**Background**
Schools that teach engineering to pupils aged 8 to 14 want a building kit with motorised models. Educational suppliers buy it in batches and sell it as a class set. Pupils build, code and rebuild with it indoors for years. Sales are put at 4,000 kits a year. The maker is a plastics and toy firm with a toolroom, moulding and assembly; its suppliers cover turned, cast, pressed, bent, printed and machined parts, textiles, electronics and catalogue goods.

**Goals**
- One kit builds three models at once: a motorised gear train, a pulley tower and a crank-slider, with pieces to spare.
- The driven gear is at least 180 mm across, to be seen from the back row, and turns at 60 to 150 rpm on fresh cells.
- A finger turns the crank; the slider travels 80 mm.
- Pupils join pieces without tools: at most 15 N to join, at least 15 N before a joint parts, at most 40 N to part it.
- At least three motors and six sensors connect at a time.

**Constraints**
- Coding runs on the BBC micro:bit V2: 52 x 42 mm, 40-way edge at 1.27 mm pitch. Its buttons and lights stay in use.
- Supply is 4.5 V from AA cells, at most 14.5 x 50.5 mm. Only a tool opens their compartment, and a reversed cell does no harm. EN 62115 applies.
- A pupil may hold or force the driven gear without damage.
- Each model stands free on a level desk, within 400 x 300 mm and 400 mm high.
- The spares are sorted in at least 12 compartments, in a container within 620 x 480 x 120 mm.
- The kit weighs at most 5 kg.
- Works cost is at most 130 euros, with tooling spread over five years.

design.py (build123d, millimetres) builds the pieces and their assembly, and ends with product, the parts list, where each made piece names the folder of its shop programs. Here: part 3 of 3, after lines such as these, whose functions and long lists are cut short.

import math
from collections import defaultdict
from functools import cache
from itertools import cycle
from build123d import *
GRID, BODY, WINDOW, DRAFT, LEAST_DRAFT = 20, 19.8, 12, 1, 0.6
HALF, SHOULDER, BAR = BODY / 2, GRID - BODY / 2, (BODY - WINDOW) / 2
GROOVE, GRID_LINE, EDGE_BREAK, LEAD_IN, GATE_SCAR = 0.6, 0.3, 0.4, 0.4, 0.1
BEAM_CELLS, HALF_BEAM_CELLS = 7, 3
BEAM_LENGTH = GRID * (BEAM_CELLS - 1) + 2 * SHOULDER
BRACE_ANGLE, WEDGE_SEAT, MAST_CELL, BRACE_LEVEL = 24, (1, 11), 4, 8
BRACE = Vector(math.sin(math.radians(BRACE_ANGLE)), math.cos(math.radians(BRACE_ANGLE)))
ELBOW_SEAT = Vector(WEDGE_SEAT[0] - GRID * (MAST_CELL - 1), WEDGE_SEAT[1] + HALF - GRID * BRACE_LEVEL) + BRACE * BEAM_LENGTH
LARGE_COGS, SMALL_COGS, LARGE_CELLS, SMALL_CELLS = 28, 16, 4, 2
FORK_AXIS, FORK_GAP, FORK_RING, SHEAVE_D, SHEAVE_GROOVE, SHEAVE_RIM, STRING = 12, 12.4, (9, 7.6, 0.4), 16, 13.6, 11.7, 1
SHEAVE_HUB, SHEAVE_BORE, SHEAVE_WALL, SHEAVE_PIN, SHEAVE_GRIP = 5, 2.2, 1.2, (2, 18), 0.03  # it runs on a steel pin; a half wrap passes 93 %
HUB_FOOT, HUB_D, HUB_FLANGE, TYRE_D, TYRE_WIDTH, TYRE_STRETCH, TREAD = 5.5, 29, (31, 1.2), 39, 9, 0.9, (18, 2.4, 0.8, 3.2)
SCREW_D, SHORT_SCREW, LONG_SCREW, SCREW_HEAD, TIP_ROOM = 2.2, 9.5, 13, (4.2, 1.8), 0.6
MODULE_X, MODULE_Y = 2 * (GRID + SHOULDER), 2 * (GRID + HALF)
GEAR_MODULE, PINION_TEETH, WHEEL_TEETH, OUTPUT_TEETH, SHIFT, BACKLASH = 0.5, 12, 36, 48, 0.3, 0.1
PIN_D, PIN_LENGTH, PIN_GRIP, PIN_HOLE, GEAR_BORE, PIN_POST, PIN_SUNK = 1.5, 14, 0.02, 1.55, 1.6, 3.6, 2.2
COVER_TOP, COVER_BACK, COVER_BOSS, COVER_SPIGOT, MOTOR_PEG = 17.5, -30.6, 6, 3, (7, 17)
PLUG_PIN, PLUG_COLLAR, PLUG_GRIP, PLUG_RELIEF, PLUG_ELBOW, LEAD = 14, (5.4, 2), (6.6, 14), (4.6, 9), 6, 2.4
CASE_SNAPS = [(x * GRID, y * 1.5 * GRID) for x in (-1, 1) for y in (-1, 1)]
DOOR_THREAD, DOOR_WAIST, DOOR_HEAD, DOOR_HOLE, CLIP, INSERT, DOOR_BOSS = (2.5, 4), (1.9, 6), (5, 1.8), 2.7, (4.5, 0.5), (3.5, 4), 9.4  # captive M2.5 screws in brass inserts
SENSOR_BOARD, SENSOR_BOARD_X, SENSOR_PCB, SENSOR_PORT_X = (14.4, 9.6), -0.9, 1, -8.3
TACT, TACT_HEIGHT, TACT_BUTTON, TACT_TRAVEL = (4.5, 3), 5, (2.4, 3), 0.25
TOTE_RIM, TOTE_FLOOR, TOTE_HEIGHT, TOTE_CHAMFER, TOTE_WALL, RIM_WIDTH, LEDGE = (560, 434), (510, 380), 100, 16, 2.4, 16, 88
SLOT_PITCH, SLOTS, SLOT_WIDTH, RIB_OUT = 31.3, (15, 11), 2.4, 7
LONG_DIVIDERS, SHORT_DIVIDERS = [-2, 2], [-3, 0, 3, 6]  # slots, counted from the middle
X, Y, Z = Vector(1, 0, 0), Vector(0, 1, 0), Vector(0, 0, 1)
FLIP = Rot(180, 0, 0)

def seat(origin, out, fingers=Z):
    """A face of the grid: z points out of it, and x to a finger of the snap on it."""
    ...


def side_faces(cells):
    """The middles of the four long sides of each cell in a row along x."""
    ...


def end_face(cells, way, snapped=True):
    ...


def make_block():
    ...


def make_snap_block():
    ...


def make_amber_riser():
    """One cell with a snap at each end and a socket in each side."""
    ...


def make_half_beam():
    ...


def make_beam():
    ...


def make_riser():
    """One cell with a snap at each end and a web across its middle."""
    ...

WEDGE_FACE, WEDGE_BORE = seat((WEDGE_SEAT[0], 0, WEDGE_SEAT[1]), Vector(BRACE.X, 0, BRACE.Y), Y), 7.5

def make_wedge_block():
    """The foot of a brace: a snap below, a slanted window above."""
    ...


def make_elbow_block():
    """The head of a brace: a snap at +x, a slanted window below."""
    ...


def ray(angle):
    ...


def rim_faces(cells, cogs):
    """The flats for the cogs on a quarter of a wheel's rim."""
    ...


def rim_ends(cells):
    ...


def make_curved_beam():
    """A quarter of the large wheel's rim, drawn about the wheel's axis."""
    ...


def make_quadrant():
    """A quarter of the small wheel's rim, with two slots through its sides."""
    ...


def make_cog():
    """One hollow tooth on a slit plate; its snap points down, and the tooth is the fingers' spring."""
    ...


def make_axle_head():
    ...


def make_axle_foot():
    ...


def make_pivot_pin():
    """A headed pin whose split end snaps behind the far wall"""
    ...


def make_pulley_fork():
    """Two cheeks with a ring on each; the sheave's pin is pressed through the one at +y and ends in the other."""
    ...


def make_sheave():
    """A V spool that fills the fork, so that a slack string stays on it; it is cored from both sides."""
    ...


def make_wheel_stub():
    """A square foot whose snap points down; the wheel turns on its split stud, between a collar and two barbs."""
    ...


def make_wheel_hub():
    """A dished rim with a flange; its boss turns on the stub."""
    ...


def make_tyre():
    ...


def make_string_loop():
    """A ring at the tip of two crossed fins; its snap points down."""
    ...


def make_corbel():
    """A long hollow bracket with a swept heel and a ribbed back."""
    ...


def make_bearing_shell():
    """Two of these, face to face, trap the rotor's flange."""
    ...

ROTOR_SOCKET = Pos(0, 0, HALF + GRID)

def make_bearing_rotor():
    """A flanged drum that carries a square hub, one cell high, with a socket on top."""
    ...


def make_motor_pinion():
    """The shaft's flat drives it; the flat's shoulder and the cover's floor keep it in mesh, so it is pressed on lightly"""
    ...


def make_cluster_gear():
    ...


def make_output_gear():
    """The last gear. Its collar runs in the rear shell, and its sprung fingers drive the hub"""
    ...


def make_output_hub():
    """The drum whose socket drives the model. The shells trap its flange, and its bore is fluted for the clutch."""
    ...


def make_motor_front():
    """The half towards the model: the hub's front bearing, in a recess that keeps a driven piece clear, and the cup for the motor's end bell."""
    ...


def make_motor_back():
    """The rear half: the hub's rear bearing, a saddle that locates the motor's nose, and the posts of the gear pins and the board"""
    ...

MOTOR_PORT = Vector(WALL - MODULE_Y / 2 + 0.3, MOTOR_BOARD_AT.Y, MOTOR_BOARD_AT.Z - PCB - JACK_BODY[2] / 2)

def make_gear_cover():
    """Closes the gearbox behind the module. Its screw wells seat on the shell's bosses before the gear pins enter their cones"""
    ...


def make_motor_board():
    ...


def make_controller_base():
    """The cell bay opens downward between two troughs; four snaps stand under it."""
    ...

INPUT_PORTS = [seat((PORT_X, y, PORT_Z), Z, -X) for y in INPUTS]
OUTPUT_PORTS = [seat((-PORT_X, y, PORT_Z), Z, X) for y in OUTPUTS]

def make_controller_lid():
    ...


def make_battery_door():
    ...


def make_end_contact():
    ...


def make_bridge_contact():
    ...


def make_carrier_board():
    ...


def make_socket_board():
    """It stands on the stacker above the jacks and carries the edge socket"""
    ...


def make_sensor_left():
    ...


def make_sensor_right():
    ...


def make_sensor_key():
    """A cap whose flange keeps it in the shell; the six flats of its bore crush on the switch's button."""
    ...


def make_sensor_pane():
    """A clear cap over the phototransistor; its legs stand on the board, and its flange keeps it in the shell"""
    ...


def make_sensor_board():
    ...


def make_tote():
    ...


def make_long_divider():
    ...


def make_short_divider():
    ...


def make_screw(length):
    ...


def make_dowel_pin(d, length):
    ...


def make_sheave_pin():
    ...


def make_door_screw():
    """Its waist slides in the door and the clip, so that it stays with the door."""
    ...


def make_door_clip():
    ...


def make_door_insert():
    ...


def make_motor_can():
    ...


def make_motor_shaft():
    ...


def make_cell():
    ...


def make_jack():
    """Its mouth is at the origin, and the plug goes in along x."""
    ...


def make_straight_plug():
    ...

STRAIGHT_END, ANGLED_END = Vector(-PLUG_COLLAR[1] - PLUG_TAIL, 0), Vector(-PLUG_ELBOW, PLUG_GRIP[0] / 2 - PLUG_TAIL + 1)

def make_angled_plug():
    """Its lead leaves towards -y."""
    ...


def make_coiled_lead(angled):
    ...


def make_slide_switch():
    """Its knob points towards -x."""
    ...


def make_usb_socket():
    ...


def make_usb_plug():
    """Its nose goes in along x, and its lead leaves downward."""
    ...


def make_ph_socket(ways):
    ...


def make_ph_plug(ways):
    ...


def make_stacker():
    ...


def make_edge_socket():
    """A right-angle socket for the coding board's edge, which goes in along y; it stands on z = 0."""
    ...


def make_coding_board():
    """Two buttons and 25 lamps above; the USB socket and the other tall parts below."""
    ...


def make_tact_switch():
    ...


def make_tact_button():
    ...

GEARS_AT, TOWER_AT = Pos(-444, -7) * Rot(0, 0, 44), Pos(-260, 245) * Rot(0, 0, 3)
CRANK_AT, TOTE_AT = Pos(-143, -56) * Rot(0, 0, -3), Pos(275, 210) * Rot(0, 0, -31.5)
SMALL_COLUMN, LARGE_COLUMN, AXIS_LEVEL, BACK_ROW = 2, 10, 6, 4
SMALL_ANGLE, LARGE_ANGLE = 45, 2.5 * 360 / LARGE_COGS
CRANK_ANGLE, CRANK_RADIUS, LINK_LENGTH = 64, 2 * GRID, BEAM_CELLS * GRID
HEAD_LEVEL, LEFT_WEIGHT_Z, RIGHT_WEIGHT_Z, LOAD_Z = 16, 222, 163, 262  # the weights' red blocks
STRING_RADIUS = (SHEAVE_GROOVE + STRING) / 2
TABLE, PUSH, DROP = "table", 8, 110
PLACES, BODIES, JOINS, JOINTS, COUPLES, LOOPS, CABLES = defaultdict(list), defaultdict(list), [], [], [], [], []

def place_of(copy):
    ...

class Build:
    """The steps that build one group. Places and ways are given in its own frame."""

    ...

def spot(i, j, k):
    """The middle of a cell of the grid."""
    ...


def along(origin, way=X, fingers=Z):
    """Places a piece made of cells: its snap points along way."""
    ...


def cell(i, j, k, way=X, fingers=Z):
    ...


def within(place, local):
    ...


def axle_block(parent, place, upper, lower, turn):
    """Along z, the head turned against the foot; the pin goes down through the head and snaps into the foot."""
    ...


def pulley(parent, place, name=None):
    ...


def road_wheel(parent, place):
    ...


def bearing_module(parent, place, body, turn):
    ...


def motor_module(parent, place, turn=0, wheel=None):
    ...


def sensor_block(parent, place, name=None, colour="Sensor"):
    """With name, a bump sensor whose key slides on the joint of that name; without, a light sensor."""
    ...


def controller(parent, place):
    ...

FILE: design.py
# ======== The three models


def beam_row(parent, j, beams):
    """Along x from cell 0: a block, then each beam with a block behind it."""
    row, i = parent.aside(), 0
    row.put("Block", cell(0, j, 0))
    for cells in beams:
        row.put("Beam" if cells == BEAM_CELLS else "Half beam", cell(i + (cells + 1) / 2, j, 0), X)
        i += cells + 1
        row.put("Block", cell(i, j, 0), X)
    return row


def open_wheel(parent, place, body, cells):
    """About z. One spoke goes right across; the two halves of the rim are pushed on from its sides."""
    wheel, large = parent.aside(place, body), cells == LARGE_CELLS
    rim, curve, cogs = ("Block", "Curved beam", LARGE_COGS) if large else ("Light snap block", "Quadrant", SMALL_COGS)
    wheel.put("Beam" if large else "Light snap block", Location() if large else along((0, 0, 0), -Z, X))
    for out in (X, -X, Y, -Y):
        if not large:
            wheel.put("Light snap block", along(out * GRID, -out, Z.cross(out)), out)
        elif out.Y:
            wheel.put("Half beam", along(out * 2 * GRID, out), out)
    for out in (X, -X):
        wheel.put(rim, along(out * GRID * cells, -out), out)
    for turn in (0, 180):
        side = wheel.aside(Rot(0, 0, turn))
        side.put(rim, along(Y * GRID * cells, -Y))
        side.put(curve, Location(), X)
        side.put(curve, Rot(0, 0, 90), -X)
        wheel.add(side, ray(90 + turn))
    for out in (ray(360 / cogs * k) for k in range(cogs)):
        wheel.put("Cog", seat(out * (GRID * cells + HALF), out, Z.cross(out)), out)
    return wheel


def nearest(copies, piece, point):
    return min((copy for copy in copies if copy.startswith(piece + "-")), key=lambda copy: (place_of(copy).position - Vector(point)).length)


def gear_train():
    model, rows = Build(GEARS_AT), (HALF_BEAM_CELLS, BEAM_CELLS)
    facing = lambda i, j, turn=0: seat(spot(i, j, AXIS_LEVEL), -Y, X) * Rot(0, 0, turn)
    model.add(beam_row(model, BACK_ROW, rows))
    for i in (SMALL_COLUMN, LARGE_COLUMN):
        stand = model.aside()
        stand.add(bearing_module(model, facing(i, BACK_ROW), "small gear", SMALL_ANGLE) if i == SMALL_COLUMN else motor_module(model, facing(i, BACK_ROW), LARGE_ANGLE, "large gear"))
        for way in (1, -1):
            stand.put("Beam", cell(i + 2 * way, BACK_ROW, 4, Z, Y), X * way)
        stand.put_all("Block", [cell(i + 2 * way, BACK_ROW, 8) for way in (1, -1)])
        model.add(stand)
    model.put_all("Half beam", [cell(i, 2, 0, Y) for i in (0, 4, 12)], -Y)
    model.put("Riser", facing(LARGE_COLUMN, 3, LARGE_ANGLE) * along((0, 0, 0), Z, Y), -Y, body="large gear")
    wheels = []
    for name, i, turn, cells in (("large gear", LARGE_COLUMN, LARGE_ANGLE, LARGE_CELLS), ("small gear", SMALL_COLUMN, SMALL_ANGLE, SMALL_CELLS)):
        wheels.append(open_wheel(model, facing(i, 2, turn), name, cells))
        model.add(wheels[-1], -Y, 2 * GRID)
        model.add(axle_block(model, facing(i, 1, turn + 90), TABLE, name, -turn), -Y)
        model.joint(name, "hinge", TABLE, spot(i, 2, AXIS_LEVEL), Y)
    mesh = model.point(spot(SMALL_COLUMN + SMALL_CELLS + 1, 2, AXIS_LEVEL))
    COUPLES.append({"follows": "small gear", "drive": "large gear", "ratio": -LARGE_COGS / SMALL_COGS, "between": [nearest(wheel.copies, "Cog", mesh) for wheel in reversed(wheels)]})
    front = beam_row(model, 0, rows)
    for piece, level in (("Half beam", 2), ("Light snap block", 4), ("Light snap block", 5), ("Block", AXIS_LEVEL)):
        front.put_all(piece, [cell(i, 0, level, Z, Y) for i in (SMALL_COLUMN, LARGE_COLUMN)])
    model.add(front, -Y)
    model.put_all("Half beam", [cell(i, -2, 0, Y, -Z) for i in (3, 5)], -Y)
    model.put_all("Block", [cell(i, -4, 0, X, -Z) for i in (3, 5)], -Y)
    case, sensor = Pos(spot(4, -2.5, 0) + Z * HALF), cell(LARGE_COLUMN, -1, 3, Y)
    box, bump = controller(model, case), sensor_block(model, sensor, "bump key")
    model.add(box)
    model.add(bump, -Y)
    # The jacks' sprung contacts hold the plugs, which pull out by hand
    ports = [case * INPUT_PORTS[0], sensor * Pos(SENSOR_PORT_X, 0)]
    for port, jack, way in zip(ports, (box.inputs[0], bump.jack), (X, -Y)):
        model.put("Red plug", port, way, GRID, press=jack)
    ends = [within(port, STRAIGHT_END) for port in ports]
    hank = [(206, -44, 20), (214, -62, 12), (221, -84, 6), (216, -92, 5), (212, -82, 8), (209, -58, 17), (208, -36, 18), (214, -29, 14), (219, -40, 12),
            (222, -64, 7), (226, -86, 5), (220, -97, 9), (216, -84, 14), (211, -72, 30), (205, -66, 52)]
    model.cable(LEAD, "red rubber", [ends[0], (160, -73, 37), (185, -56, 26), *hank, ends[1]], first=X, last=Y)
    ports = [case * OUTPUT_PORTS[2] * Rot(200, 0, 0), facing(LARGE_COLUMN, BACK_ROW) * Pos(MOTOR_PORT) * Rot(50, 0, 0)]
    for port, jack in zip(ports, (box.outputs[2], nearest(model.copies, "Jack", model.point(ports[1].position)))):
        model.put("Black plug", port, -X, GRID, press=jack)
    ends, ways = [within(port, ANGLED_END) for port in ports], [within(port, -Y) - port.position for port in ports]
    model.cable(LEAD, "black rubber", [ends[0], (22, -8, 42), (-2, 34, 38), (-23, 68, 38), (-25, 116, 45), (-6, 134, 60), (60, 136, 66), (140, 132, 74), ends[1]], first=ways[0], last=-ways[1])
    return model


def weight(parent, name, origin, turn=0):
    """A red block on a wheel, under a snap block that holds the string's knot or under the movable pulley."""
    unit = parent.aside(Pos(origin) * Rot(0, 0, turn), name)
    unit.put("Block", Location())
    unit.add(road_wheel(unit, Pos(0, 0, -HALF) * FLIP), -Z)
    if name == "load":
        unit.add(pulley(unit, Pos(0, 0, HALF), "load sheave"))
    else:
        unit.put("Snap block", along(Z * GRID, -Z, X))
    return unit


def over(centre, *angles):
    """Points of a string that lies in the groove of a sheave in the plane xz."""
    return [centre + X.rotate(Axis.Y, -angle) * STRING_RADIUS for angle in angles]


def tower():
    """Its base reaches back to under the rear sheaves; if it ended at the rear row, the tower would tip backward at about 6 degrees."""
    model, mast, head, m, top = Build(TOWER_AT), Build(TOWER_AT), Build(TOWER_AT), MAST_CELL, HEAD_LEVEL
    model.add(beam_row(model, 0, [BEAM_CELLS]))
    model.put_all("Half beam", [cell(i, 2, 0, Y) for i in (0, m, 2 * m)], Y)
    model.add(beam_row(model, BACK_ROW, [BEAM_CELLS]), Y)
    model.put_all("Half beam", [cell(i, 6, 0, Y) for i in (0, 2 * m)], Y)  # with a block each, they keep the tower from tipping backward
    model.put_all("Block", [cell(i, 8, 0) for i in (0, 2 * m)], Y)
    for i in (7, 6):
        model.put("Light snap block", cell(i, 2, 0), -X)

    mast.put("Block", cell(m, BACK_ROW, BRACE_LEVEL))
    mast.put("Snap block", cell(m, 3, BRACE_LEVEL, Y), -Y)
    for way in (-1, 1):
        mast.put("Beam", cell(m, 3, BRACE_LEVEL + 4 * way, Z, X), Z * way)
        mast.put("Beam", cell(m, BACK_ROW, BRACE_LEVEL + 4 * way, Z, Y), Z * way)
        brace = mast.aside(Pos(spot(m, BACK_ROW, 0)) * Rot(0, 0, 90 + 90 * way) * Pos(-m * GRID, 0))
        slant = Vector(BRACE.X, 0, BRACE.Y)
        brace.put("Elbow block", along(((m - 1) * GRID, 0, BRACE_LEVEL * GRID), X, -Y))
        brace.put("Beam", along(WEDGE_FACE.position + Z * HALF + slant * BEAM_LENGTH / 2, slant, Y), -slant)
        brace.put("Wedge block", Pos(0, 0, HALF), -slant)
        mast.add(brace, X * way)
    for way, level in ((-1, BRACE_LEVEL), (1, 3), (-1, 14), (1, 14)):
        mast.put("String loop", seat(spot(m, 3, level) + X * way * HALF, X * way, Y), X * way)
    model.add(mast)

    head.put("Half beam", cell(m, BACK_ROW, top))
    head.put("Snap block", cell(m, 3, top, Y), -Y)
    head.put("Half beam", cell(m, 6, top, Y), Y)
    head.put("Block", cell(m, 8, top), Y)
    rear = {}
    for way, side in ((-1, "left"), (1, "right")):
        wing = head.aside()
        wing.put("Light snap block", cell(m + way, 5, top, X * -way))
        wing.put("Light snap block", cell(m + 2 * way, 5, top, X * -way), X * way)
        wing.put("Half beam", cell(m + 2 * way, 3, top, Y), -Y)
        wing.put("Block", cell(m + 2 * way, 1, top), -Y)
        wing.put("Snap block", cell(m + way, 1, top, X * way), X * -way)
        wing.put("Riser" if way < 0 else "Snap block", cell(m + 3 * way, 1, top, X * -way, Z), X * way)
        head.add(wing, X * way)
        head.put("Snap block", cell(m + way, 8, top, X * -way), X * way)
        elbow = cell(m + 2 * way, 8, top, X * -way, Y * -way)
        head.put("Elbow block", elbow, X * way)
        out = Vector(way * BRACE.X, 0, BRACE.Y)
        fork = seat(within(elbow, ELBOW_SEAT), out, Y.cross(out))
        head.add(pulley(head, fork, f"{side} sheave"), out)
        rear[side] = within(fork, Z * FORK_AXIS)
    front = []
    for k, i in enumerate((m - 1, m + 1, m + 3)):
        fork = seat(spot(i, 1, top) - Z * HALF, -Z, -X)
        head.add(pulley(head, fork, f"front sheave {k + 1}"), -Z)
        front.append(within(fork, Z * FORK_AXIS))
    model.add(head)

    hang = {"left weight": over(rear["left"], 180)[0], "right weight": over(rear["right"], 0)[0], "effort": over(front[2], 0)[0], "load": (front[0] + front[1]) / 2}
    heights = {"left weight": LEFT_WEIGHT_Z, "right weight": RIGHT_WEIGHT_Z, "effort": BODY + TYRE_WIDTH + HUB_FOOT + HALF, "load": LOAD_Z}
    at = {name: Vector(hang[name].X, hang[name].Y, heights[name]) for name in hang}
    turns = {"left weight": 40, "right weight": -28, "effort": 0, "load": 0}
    for name, travel in zip(turns, ([-65, 125], [-125, 65], [-220, 0], [0, 110])):
        model.add(weight(model, name, at[name], turns[name]), Y if "weight" in name else Vector(0, -1, 0.2), 3 * GRID)
        JOINTS.insert(0, {"name": name, "type": "cord", "on": TABLE, "moves": name, "at": model.point(hang[name]), "axis": [0, 0, -1], "range": travel})
    knot = [Vector(0, 0, GRID + HALF), Vector(0, 0, GRID), *(Vector(0, y, GRID - (WINDOW - STRING) / 2) for y in (WINDOW / 2, HALF))]  # round the snap block's lowest bar
    tied = {name: [(name, at[name] + p.rotate(Axis.Z, turn)) for p in knot] for name, turn in turns.items()}
    under = lambda *angles: [("load", p) for p in over(at["load"] + Z * (HALF + FORK_AXIS), *angles)]
    bar = (WINDOW - STRING) / 2  # the dead end is tied round a lower bar of the head's left block; no knots are drawn
    anchor = [spot(m - 2, 1, top) + Vector(p) for p in ((0, -HALF, -bar), (0, -bar, -bar), (bar, 0, -HALF))]
    for points in ([*reversed(tied["left weight"]), *over(rear["left"], 180, 150, 120, 90), *over(rear["right"], 90, 60, 30, 0), *tied["right weight"]],
                   [*anchor, over(front[0], 90)[0] - X * HALF, *over(front[0], 90, 60, 30, 0), *under(180, 210, 240)],
                   [*under(240, 270, 300, 330, 360), *over(front[1], 180, 150, 120, 90), *over(front[2], 90, 60, 30, 0), *tied["effort"]]):
        model.cable(STRING, "white plastic", points)
    COUPLES.append({"follows": "right weight", "drive": "left weight", "ratio": -1, "cable": True})
    COUPLES.append({"follows": "effort", "drive": "load", "ratio": -2, "cable": True})
    return model

def crank_slider():
    model, cross, front = Build(CRANK_AT), Build(CRANK_AT), Build(CRANK_AT)
    centre, arm = spot(1, 2, 0), ray(CRANK_ANGLE)
    pin = centre + arm * CRANK_RADIUS
    tilt = -math.degrees(math.asin(arm.Y * CRANK_RADIUS / LINK_LENGTH))
    wrist = pin + ray(tilt) * LINK_LENGTH
    model.put("Amber riser", cell(12, 2, 0, Y))
    for j in (1, 3):
        model.put("Block", cell(12, j, 0), Y * (j - 2))
    model.put_all("Snap block", [cell(12, j, 1, -Z, X) for j in (1, 3)])
    model.put_all("Beam", [cell(8, j, k, X, Y) for j, k in ((1, 1), (3, 1), (2, 0))], -X)  # two rails, and the floor on which the slider runs
    cross.put("Half beam", cell(4, 2, 0, Y))
    cross.put_all("Snap block", [cell(4, j, 1, -Z, X) for j in (1, 3)])
    model.add(cross, -X)
    front.add(beam_row(model, 0, [HALF_BEAM_CELLS]))
    front.add(bearing_module(model, Pos(centre) * Rot(0, 0, -90), "crank", CRANK_ANGLE + 90), Y)
    model.add(front, -Y)
    model.add(beam_row(model, BACK_ROW, [HALF_BEAM_CELLS]), Y)

    crank, slider, link = model.aside(body="crank"), model.aside(Pos(wrist), "slider"), model.aside(Pos(pin + Z * 4 * GRID) * Rot(0, 0, tilt), "link")
    crank.put("Snap block", along(centre + Z * 2 * GRID, -Z, arm))
    for k in (1, 2):
        crank.put("Light snap block", along(centre + Z * 2 * GRID + arm * k * GRID, -arm, Z.cross(arm)), arm)
    model.add(crank)
    slider.put("Half beam", along(Z * GRID))
    for way in (1, -1):
        slider.put("Block", Pos(2 * GRID * way, 0, GRID), X * way)
    slider.put("Snap block", along(Z * 2 * GRID, -Z, Y))
    model.add(slider, Z, 2 * GRID)
    for at, lower, turn in ((pin, "crank", CRANK_ANGLE + 90), (wrist, "slider", 0)):
        model.add(axle_block(model, Pos(at + Z * 3 * GRID) * Rot(0, 0, turn), "link", lower, tilt + 90 - turn))
    link.put("Beam", along(X * 4 * GRID))
    for k in (0, 8):
        link.put("Block", Pos(k * GRID, 0), X * (1 if k else -1))
    model.add(link)
    model.joint("crank", "hinge", TABLE, centre, Z)
    model.joint("link", "hinge", "crank", pin + Z * 3 * GRID, Z)
    reach = wrist.X - centre.X  # the crank's dead centres end the slider's stroke
    model.joint("slider", "slide", TABLE, wrist + Z * GRID, X, range=[LINK_LENGTH - CRANK_RADIUS - reach - 0.5, LINK_LENGTH + CRANK_RADIUS - reach + 0.5])
    LOOPS.append({"between": ["link", "slider"], "at": model.point(wrist + Z * 3 * GRID), "axis": [0, 0, 1]})
    return model


# ======== The tote and what lies in it


def tote():
    box = Build(TOTE_AT)
    tub = box.put("Tote", Location())
    box.put_all("Long divider", [seat((0, k * SLOT_PITCH, TOTE_WALL), -Y, X) for k in LONG_DIVIDERS], travel=DROP, rests=tub)
    box.put_all("Short divider", [seat((k * SLOT_PITCH, 0, TOTE_WALL), X, Y) for k in SHORT_DIVIDERS], travel=DROP, rests=tub)
    twists, on_side = cycle((0, 7, -5, 3, -8, 5, -2)), Rot(90, 0, 0)

    def lay(piece, place, *under):
        copy = box.put(piece, place, travel=DROP)
        JOINS.extend([copy, other, "rests"] for other in under)
        return copy

    def level(layers):
        return TOTE_WALL + (BODY + GATE_SCAR) * layers + HALF

    def pile(piece, x, y, layers, turn=0, pose=Location(), twist=1):
        """Copies that lie one on another, each turned a little; gives the top one."""
        top = tub
        for k in range(layers):
            top = lay(piece, Pos(x, y, level(k)) * Rot(0, 0, turn + twist * next(twists)) * pose, top)
        return top

    def tumbled(piece, x, y, layers, turn, tilt, gap=14):
        """Two piles, and a cube that has fallen edge first between them."""
        across, right, left = ray(turn), Vector(0, 0, -1).rotate(Axis.Y, -tilt), Vector(-1, 0, 0).rotate(Axis.Y, -tilt)
        tops = [pile(piece, x + way * across.X * (gap / 2 + HALF), y + way * across.Y * (gap / 2 + HALF), layers, turn + 90, twist=0) for way in (1, -1)]
        reach = HALF - EDGE_BREAK * min(abs(right.X), abs(right.Z))
        centre = right * (right.X * gap / 2 - reach) + left * (-left.X * gap / 2 - reach)
        lay(piece, Pos(x, y, level(layers - 1) + HALF) * Rot(0, 0, turn) * Pos(centre) * Rot(0, -tilt, 0) * Rot(0, 0, 90), *tops)

    def lay_unit(unit, under, *feet):
        box.add(unit, Z, DROP)
        JOINS.extend([unit.copies[k], under, "rests"] for k in feet)
        return unit

    # Front bins: beams, light snap blocks, the second motor and the sensors, risers and pulleys, wheels
    for k, layers in enumerate((4, 4, 3, 3, 3, 3)):
        pile("Beam", -175, -74.5 - 20.3 * k, layers, twist=0)
    for x, y, layers, turn in ((-78, -146, 3, 260), (-49, -143, 3, 290), (-18, -152, 3, 275), (-70, -176, 1, 180), (-40, -176, 1, 180)):
        pile("Light snap block", x, y, layers, turn, twist=0.5)
    tumbled("Light snap block", -66, -96, 3, 72, 38)
    tumbled("Light snap block", -27, -100, 3, 112, 52)
    spare = motor_module(box, Pos(46, -106, TOTE_WALL - COVER_BACK))
    lay_unit(spare, tub, next(k for k, copy in enumerate(spare.copies) if copy.startswith("Gear cover")))
    deck, under = TOTE_WALL - COVER_BACK + BODY, next(copy for copy in spare.copies if copy.startswith("Motor front"))
    for colour, name, x, y, turn in (("Sensor", "spare key 1", 29, -122, 190), ("Green sensor", None, 64, -122, -8), ("Sensor", None, 29, -90, 100), ("Sensor", "spare key 2", 58, -91, 75)):
        last = lay_unit(sensor_block(box, Pos(x, y, deck) * Rot(0, 0, turn) * Rot(-90, 0, 0), name, colour), under, 0)
    lay_unit(sensor_block(box, Pos(57, -91, deck + BODY) * Rot(0, 0, 100) * Rot(-90, 0, 0), "spare key 3"), last.copies[-1], 0)
    for x, y, turn in ((112, -84, 90), (141, -86, 70), (171, -84, 100), (112, -121, 100), (141, -123, 85), (171, -121, 75)):
        top, place = pile("Riser", x, y, 2, turn), Pos(x, y, level(2)) * Rot(0, 0, turn + 90 + (180 if x > 120 else 0))
        lay_unit(pulley(box, place * on_side * Pos(0, 0, -FORK_AXIS + 2)), top, 0)
    for x, turn in ((116, 30), (162, -20)):
        pile("Riser", x, -162, 1, turn)
    for x, y, layers in ((214, -86, 3), (228, -126, 4)):
        top = tub
        for k in range(layers):
            top = lay_unit(road_wheel(box, Pos(x, y, TOTE_WALL + (k + 1) * (HUB_FOOT + TYRE_WIDTH)) * Rot(0, 0, 25 * k) * FLIP), top, 1).copies[0]

    # Middle bins: corbels, blocks, curved beams, cogs, more blocks
    for y, layers in ((23, 3), (-18, 3), (-59, 2)):
        pile("Corbel", -243, y, layers, twist=0)
    for x, y, layers in ((-78, 48, 3), (-54, 47, 3), (-28, 49, 3), (-79, 23, 3), (-55, 21, 3), (-80, -6, 2), (-56, -8, 2), (-74, -40, 1), (-46, -38, 1), (-18, -44, 1),
                         (212, 8, 3), (238, 48, 3), (238, 24, 3), (238, 0, 3), (206, -36, 1)):
        pile("Block", x, y, layers)
    tumbled("Block", -22, 4, 2, 80, 35)
    curve = Pos(ray(225) * (LARGE_CELLS * GRID - 5))
    for x in (28, 58):
        pile("Curved beam", x, 0, 2, -45, curve, twist=0.1)
    turns = cycle((20, 130, 250, 75, 310, 190, 100))
    for row, heights in enumerate(((3, 3, 3, 2), (3, 3, 2, 3), (2, 3, 3, 2), (1, 2, 1, 1))):
        for k, layers in enumerate(heights):
            pile("Cog", 106.5 + 22.9 * k, 49 - 24 * row, layers, next(turns), on_side * Pos(0, 0, -BAR))

    # Rear bins: quadrants and curved beams, half beams, angle blocks, leads
    for x in (-237, -210):
        pile("Quadrant", x, 99, 3, 135, Pos(ray(225) * (SMALL_CELLS * GRID - 2)), twist=0.3)
    for x, y in ((-141, 146), (-158, 126)):
        pile("Curved beam", x, y, 3, 5, curve, twist=0.1)
    for k in range(6):
        pile("Half beam", -38, 176.5 - 20.2 * k, 4, twist=0)
    for x, y, layers, turn in ((20, 166, 3, 30), (22, 92, 1, 200)):
        pile("Elbow block", x, y, layers, turn, Pos(-1, 3))
    for x, y, layers, turn in ((54, 172, 3, 40), (78, 160, 3, 160), (58, 140, 3, 280), (78, 120, 2, 10), (60, 92, 1, 100)):
        pile("Wedge block", x, y, layers, turn, on_side * Pos(0, 0, -BAR))
    lay("Amber riser", Pos(26, 130, level(2)) * Rot(0, 0, 100), pile("Snap block", 26, 130, 2, 80))
    for colour, x, y, turn in (("Red", 102, 126, 1), ("Red", 117, 127, 0), ("Yellow", 131, 120, 0), ("Red", 144, 119, 0), ("Black", 158, 128, 0)):
        lay(f"{colour} lead", Pos(x, y, TOTE_WALL + LEAD / 2) * Rot(0, 0, turn), tub)
    return box


def snap_joins():
    """Every snap whose shoulder lies on another piece's window."""
    mouths = lambda cells, *more: [face.position for face in (*side_faces(cells), *more)]
    at_origin, ends = [Vector()], lambda cells: [end_face(cells, way).position for way in (1, -1)]
    one_snap = ([X * SHOULDER], mouths(1, end_face(1, -1, False)))
    faces = {"Block": ([], mouths(1, end_face(1, 1, False), end_face(1, -1, False))), "Snap block": one_snap, "Light snap block": one_snap,
             "Beam": (ends(BEAM_CELLS), mouths(BEAM_CELLS)), "Half beam": (ends(HALF_BEAM_CELLS), mouths(HALF_BEAM_CELLS)), "Riser": (ends(1), []), "Amber riser": (ends(1), mouths(1)),
             "Wedge block": (at_origin, [WEDGE_FACE.position]), "Elbow block": ([X * SHOULDER], [ELBOW_SEAT]),
             "Cog": (at_origin, []), "Pulley fork": (at_origin, []), "Wheel stub": (at_origin, []), "String loop": (at_origin, []), "Axle head": ([Z * SHOULDER], []), "Axle foot": ([Z * SHOULDER], []),
             "Bearing rotor": ([], [ROTOR_SOCKET.position]), "Output hub": ([], [Z * HALF]), "Controller base": (CASE_SNAPS, []), "Sensor left": ([X * SHOULDER], []),
             **{piece: ([(way * MODULE_X / 2, y * GRID) for y in (1, -1)], []) for piece, way in (("Bearing shell", 1), ("Motor front", 1), ("Motor back", -1))},
             **{piece: ([face.position for face in rim_ends(cells)], [face.position for face in rim_faces(cells, cogs)])
                for piece, cells, cogs in (("Curved beam", LARGE_CELLS, LARGE_COGS), ("Quadrant", SMALL_CELLS, SMALL_COGS))}}
    found = lambda kind: [(f"{piece}-{k + 1}", tuple(within(place, p))) for piece in faces for k, place in enumerate(PLACES[piece]) for p in faces[piece][kind]]
    windows = found(1)
    return [[a, b, "snap"] for a, b in sorted({(a, b) for a, p in found(0) for b, q in windows if math.dist(p, q) < 0.05})]


def hoisted(left, load):
    """The tower with its left weight and its load let down so far."""
    turn = lambda run: round(math.degrees(run / STRING_RADIUS))
    return {"left weight": left, "left sheave": turn(-left), "right sheave": turn(-left),
            "load": load, "load sheave": turn(load), "front sheave 2": turn(-2 * load), "front sheave 3": turn(-2 * load)}


def copies(piece, shape):
    return [place * shape for place in PLACES[piece]]


if __name__ == "__main__":
    kit, models = Build(Location()), [gear_train(), tower(), crank_slider()]
    snaps = snap_joins()
    kit.add(tote())
    for model in reversed(models):
        kit.add(model, Z, DROP)

    MOVING = {copy for body in BODIES if body != TABLE for copy in BODIES[body]}

    assembly = Compound(children=[
        *copies("Block", make_block()),  # Block
        *copies("Snap block", make_snap_block()),  # Snap block
        *copies("Light snap block", make_snap_block()),  # Light snap block
        *copies("Beam", make_beam()),  # Beam
        *copies("Half beam", make_half_beam()),  # Half beam
        *copies("Riser", make_riser()),  # Riser
        *copies("Amber riser", make_amber_riser()),  # Amber riser
        *copies("Wedge block", make_wedge_block()),  # Wedge block
        *copies("Elbow block", make_elbow_block()),  # Elbow block
        *copies("Curved beam", make_curved_beam()),  # Curved beam
        *copies("Quadrant", make_quadrant()),  # Quadrant
        *copies("Cog", make_cog()),  # Cog
        *copies("Axle head", make_axle_head()),  # Axle head
        *copies("Axle foot", make_axle_foot()),  # Axle foot
        *copies("Pivot pin", make_pivot_pin()),  # Pivot pin
        *copies("Pulley fork", make_pulley_fork()),  # Pulley fork
        *copies("Sheave", make_sheave()),  # Sheave
        *copies("Wheel stub", make_wheel_stub()),  # Wheel stub
        *copies("Wheel hub", make_wheel_hub()),  # Wheel hub
        *copies("Tyre", make_tyre()),  # Tyre
        *copies("String loop", make_string_loop()),  # String loop
        *copies("Corbel", make_corbel()),  # Corbel
        *copies("Bearing shell", make_bearing_shell()),  # Bearing shell
        *copies("Bearing rotor", make_bearing_rotor()),  # Bearing rotor
        *copies("Motor front", make_motor_front()),  # Motor front
        *copies("Motor back", make_motor_back()),  # Motor back
        *copies("Gear cover", make_gear_cover()),  # Gear cover
        *copies("Output hub", make_output_hub()),  # Output hub
        *copies("Output gear", make_output_gear()),  # Output gear
        *copies("Cluster gear", make_cluster_gear()),  # Cluster gear
        *copies("Motor pinion", make_motor_pinion()),  # Motor pinion
        *copies("Motor board", make_motor_board()),  # Motor board
        *copies("Controller base", make_controller_base()),  # Controller base
        *copies("Controller lid", make_controller_lid()),  # Controller lid
        *copies("Battery door", make_battery_door()),  # Battery door
        *copies("End contact", make_end_contact()),  # End contact
        *copies("Bridge contact", make_bridge_contact()),  # Bridge contact
        *copies("Carrier board", make_carrier_board()),  # Carrier board
        *copies("Socket board", make_socket_board()),  # Socket board
        *copies("Sensor left", make_sensor_left()),  # Sensor left
        *copies("Sensor right", make_sensor_right()),  # Sensor right
        *copies("Sensor key", make_sensor_key()),  # Sensor key
        *copies("Green sensor left", make_sensor_left()),  # Green sensor left
        *copies("Green sensor right", make_sensor_right()),  # Green sensor right
        *copies("Sensor pane", make_sensor_pane()),  # Sensor pane
        *copies("Sensor board", make_sensor_board()),  # Sensor board
        *copies("Light board", make_sensor_board()),  # Light board
        *copies("Tote", make_tote()),  # Tote
        *copies("Long divider", make_long_divider()),  # Long divider
        *copies("Short divider", make_short_divider()),  # Short divider
        *copies("Long screw", make_screw(LONG_SCREW)),  # Long screw
        *copies("Short screw", make_screw(SHORT_SCREW)),  # Short screw
        *copies("Door screw", make_door_screw()),  # Door screw
        *copies("Door clip", make_door_clip()),  # Door clip
        *copies("Door insert", make_door_insert()),  # Door insert
        *copies("Gear pin", make_dowel_pin(PIN_D, PIN_LENGTH)),  # Gear pin
        *copies("Sheave pin", make_sheave_pin()),  # Sheave pin
        *copies("Motor", make_motor_can()),  # Motor
        *copies("Motor shaft", make_motor_shaft()),  # Motor shaft
        *copies("Cell", make_cell()),  # Cell
        *copies("Jack", make_jack()),  # Jack
        *copies("Red plug", make_straight_plug()),  # Red plug
        *copies("Black plug", make_angled_plug()),  # Black plug
        *copies("Red lead", make_coiled_lead(False)),  # Red lead
        *copies("Yellow lead", make_coiled_lead(False)),  # Yellow lead
        *copies("Black lead", make_coiled_lead(True)),  # Black lead
        *copies("Slide switch", make_slide_switch()),  # Slide switch
        *copies("USB socket", make_usb_socket()),  # USB socket
        *copies("USB plug", make_usb_plug()),  # USB plug
        *copies("Two-way socket", make_ph_socket(2)),  # Two-way socket
        *copies("Two-way plug", make_ph_plug(2)),  # Two-way plug
        *copies("Four-way socket", make_ph_socket(4)),  # Four-way socket
        *copies("Four-way plug", make_ph_plug(4)),  # Four-way plug
        *copies("Stacker", make_stacker()),  # Stacker
        *copies("Edge socket", make_edge_socket()),  # Edge socket
        *copies("Coding board", make_coding_board()),  # Coding board
        *copies("Tact switch", make_tact_switch()),  # Tact switch
        *copies("Tact button", make_tact_button()),  # Tact button
    ])

    RED, BLACK, GREY, LIGHT, YELLOW, ORANGE, AMBER, BLUE, GREEN, STONE = (f"#{colour} plastic" for colour in (
        "dc262c", "242322", "7c8688", "c9c9c0", "f2dc28", "f26a1e", "e9b020", "1f58b8", "0f7a48", "b2afa6"))

    def made(folder, finish, material="ABS", **more):
        return {"folder": folder, "material": material, "finish": finish, **more}

    def bought(name, finish, grams, **more):
        return {"bought": name, "finish": finish, "grams": grams, **more}

    SWITCH = "tactile switch 4.5 x 4.5 x 5, sprung, 50 mA"
    MOTOR = "brushed DC motor, size 130, flatted shaft, 4.5 V, 12000 rpm, 1.25 A stall"
    MOTOR_RPM, MOTOR_RATED, MOTOR_STALL, EFFICIENCY = 12000, 0.0006, 0.0021, 0.68  # running free; N m at 0.34 A, and stalled at 0.88 A
    RATIO = (WHEEL_TEETH / PINION_TEETH) ** 3 * OUTPUT_TEETH / PINION_TEETH

    product = {
        "name": "STEM building kit with a motorised gear train, a pulley tower and a crank-slider",
        "yearly": 4000,  # an estimate
        "pieces": {
            "Block": made("block", RED),
            "Snap block": made("snap_block", GREY),
            "Light snap block": made("snap_block", LIGHT),
            "Beam": made("beam", BLACK),
            "Half beam": made("half_beam", BLACK),
            "Riser": made("riser", RED),
            "Amber riser": made("amber_riser", AMBER),
            "Wedge block": made("wedge_block", GREY),
            "Elbow block": made("elbow_block", GREY),
            "Curved beam": made("curved_beam", RED),
            "Quadrant": made("quadrant", ORANGE),
            "Cog": made("cog", YELLOW),
            "Axle head": made("axle_head", RED),
            "Axle foot": made("axle_foot", RED),
            "Pivot pin": made("pivot_pin", RED, "acetal (POM)"),
            "Pulley fork": made("pulley_fork", RED),
            "Sheave": made("sheave", RED),
            "Wheel stub": made("wheel_stub", RED, "acetal (POM)"),
            "Wheel hub": made("wheel_hub", RED),
            "Tyre": made("tyre", "black rubber", "TPE"),
            "String loop": made("string_loop", RED),
            "Corbel": made("corbel", BLACK),
            "Bearing shell": made("bearing_shell", RED),
            "Bearing rotor": made("bearing_rotor", RED, "acetal (POM)"),
            "Motor front": made("motor_front", BLUE),
            "Motor back": made("motor_back", BLUE),
            "Gear cover": made("gear_cover", BLUE),
            "Output hub": made("output_hub", "white plastic", "PA6"),
            "Output gear": made("output_gear", "white plastic", "acetal (POM)"),
            "Cluster gear": made("cluster_gear", "white plastic", "acetal (POM)"),
            "Motor pinion": made("motor_pinion", "white plastic", "PA6"),
            "Motor board": made("motor_board", "green plastic", "FR4"),
            "Controller base": made("controller_base", "#d8d3bc plastic", "PC"),
            "Controller lid": made("controller_lid", "clear", "PC"),
            "Battery door": made("battery_door", "#d8d3bc plastic", "PC"),
            "End contact": made("end_contact", "nickel", "stainless spring steel 301", flexible=True),
            "Bridge contact": made("bridge_contact", "nickel", "stainless spring steel 301", flexible=True),
            "Carrier board": made("carrier_board", "black plastic", "FR4"),
            "Socket board": made("socket_board", "black plastic", "FR4"),
            "Sensor left": made("sensor_left", BLUE),
            "Sensor right": made("sensor_right", BLUE),
            "Sensor key": made("sensor_key", BLUE),
            "Green sensor left": made("sensor_left", GREEN),
            "Green sensor right": made("sensor_right", GREEN),
            "Sensor pane": made("sensor_pane", "clear", "PC"),
            "Sensor board": made("sensor_board", "green plastic", "FR4"),
            "Light board": made("light_board", "green plastic", "FR4"),
            "Tote": bought("dividable grid container, 560 x 434 x 100", STONE, 1060, material="PP"),
            "Long divider": bought("long divider for the grid container", "#181716 plastic", 75, material="PP"),
            "Short divider": bought("short divider for the grid container", "#181716 plastic", 56, material="PP"),
            "Long screw": {"bought": f"TAPPING {SCREW_D}x{LONG_SCREW}"},
            "Short screw": {"bought": f"TAPPING {SCREW_D}x{SHORT_SCREW}"},
            "Door screw": bought("captive pan head screw M2.5 x 10, cross recess, waisted", "steel", 0.5, material="stainless steel 304",
                                 threads=[{"male": True, "d": DOOR_THREAD[0], "pitch": 0.45, "from": [0, 0, -DOOR_WAIST[1]], "to": [0, 0, -DOOR_WAIST[1] - DOOR_THREAD[1]]}]),
            "Door clip": {"bought": f"DIN6799 {DOOR_WAIST[0]}"},
            "Door insert": {"bought": f"INSERT M{DOOR_THREAD[0]}x{INSERT[1]}"},
            "Gear pin": {"bought": f"ISO2338 {PIN_D}x{PIN_LENGTH}"},
            "Sheave pin": bought(f"knurled pin {SHEAVE_PIN[0]} x {SHEAVE_PIN[1]}, straight knurl at one end", "steel", 0.44, material="stainless steel 303"),
            "Motor": bought(MOTOR, "zinc steel", 16),
            "Motor shaft": bought(MOTOR, "steel", 0.8),
            "Cell": {"bought": "CELL AA"},
            "Jack": bought("3.5 mm three-pole jack socket for boards, 2 A", "black plastic", 0.6),
            "Red plug": bought("3.5 mm three-pole plug, straight, moulded on its lead", "red plastic", 2),
            "Black plug": bought("3.5 mm three-pole plug, angled, moulded on its lead", "black plastic", 2),
            "Red lead": bought("red lead, 0.9 m, a 3.5 mm three-pole plug at each end", "red plastic", 12),
            "Yellow lead": bought("yellow lead, 0.9 m, a 3.5 mm three-pole plug at each end", "yellow plastic", 12),
            "Black lead": bought("black lead, 0.9 m, a 3.5 mm three-pole plug at each end", "black plastic", 12),
            "Slide switch": bought("slide switch, single pole, right-angle, 12 V 2 A", "steel", 0.7),
            "USB socket": bought("micro-USB B socket", "steel", 0.3),
            "USB plug": bought("micro-USB B plug, angled, moulded on its lead", "black plastic", 0.8),
            "Two-way socket": bought("JST S2B-PH-K socket, 2 A", "white plastic", 0.2),
            "Two-way plug": bought("JST PHR-2 plug, crimped on its lead", "white plastic", 0.1),
            "Four-way socket": bought("JST S4B-PH-K socket, 2 A", "white plastic", 0.3),
            "Four-way plug": bought("JST PHR-4 plug, crimped on its lead", "white plastic", 0.2),
            "Stacker": bought("board stacker, 2 x 7 pins at 2.54, 6 high", "black plastic", 1),
            "Edge socket": bought("right-angle surface-mount edge socket for the micro:bit, 40 ways at 1.27", "black plastic", 5),
            "Coding board": bought("BBC micro:bit V2 coding board, 3.3 V", "#3a3226 plastic", 9),
            "Tact switch": bought(SWITCH, "steel", 0.18),
            "Tact button": bought(SWITCH, "black plastic", 0.02),
        },
        "bodies": {TABLE: [], **{body: names for body, names in BODIES.items() if body != TABLE}},
        "joins": snaps + JOINS,
        "joints": JOINTS,
        "couples": COUPLES,
        "loops": LOOPS,
        "drives": [{"joint": "large gear", "by": ["Motor-1", "Motor shaft-1"], "rated": round(MOTOR_RATED * RATIO * EFFICIENCY, 3),
                    "peak": round(MOTOR_STALL * RATIO * EFFICIENCY, 3), "speed": round(MOTOR_RPM * 6 / RATIO)}],
        # Supply: three AA cells, 4.5 V, 1.5 A in all, through the power switch (the stop), a resettable fuse and a polarity MOSFET.
        # Drives: the motor switch, then two DRV8833 with four bridges; each limits its output to 0.9 A and shuts off on a short.
        # Logic: 3.3 V, 250 mA, from the carrier's MCP1700 through a diode, so that USB feeds only the coding board and the inputs, never the drives or the cells.
        # Inputs: each ring has 470 ohms behind a diode and each tip 10 kilohms, so that a lead from an output does no harm.
        # Motor, 0.9 A at stall: the third bridge and output jack, the black lead, the motor's board with its 0.35 A resettable fuse, and its plugged wires.
        # Bump sensor: the red lead, the first input jack and the multiplexer U2.
        "cables": CABLES,
        "order": kit.steps,  # the maker builds the units and fills the tote, and the class builds the models; one order holds both
        "beside": sorted({copy for a, b, _ in snaps for copy in (a, b) if copy not in MOVING}),
        "show": [{"move": {"large gear": 180, "crank": 360, **hoisted(90, 70)}, "seconds": 3, "steady": True},
                 {"move": {"large gear": 360, "crank": 720, **hoisted(0, 0)}, "seconds": 3, "steady": True},
                 {"move": {"bump key": TACT_TRAVEL}, "seconds": 0.3}],
        "spec": {"grams": 4200,
                 "volts": 4.5, "work": [{"drive": "crank", "by": "finger", "out": "slider", "travel": 2 * CRANK_RADIUS}]},
    }
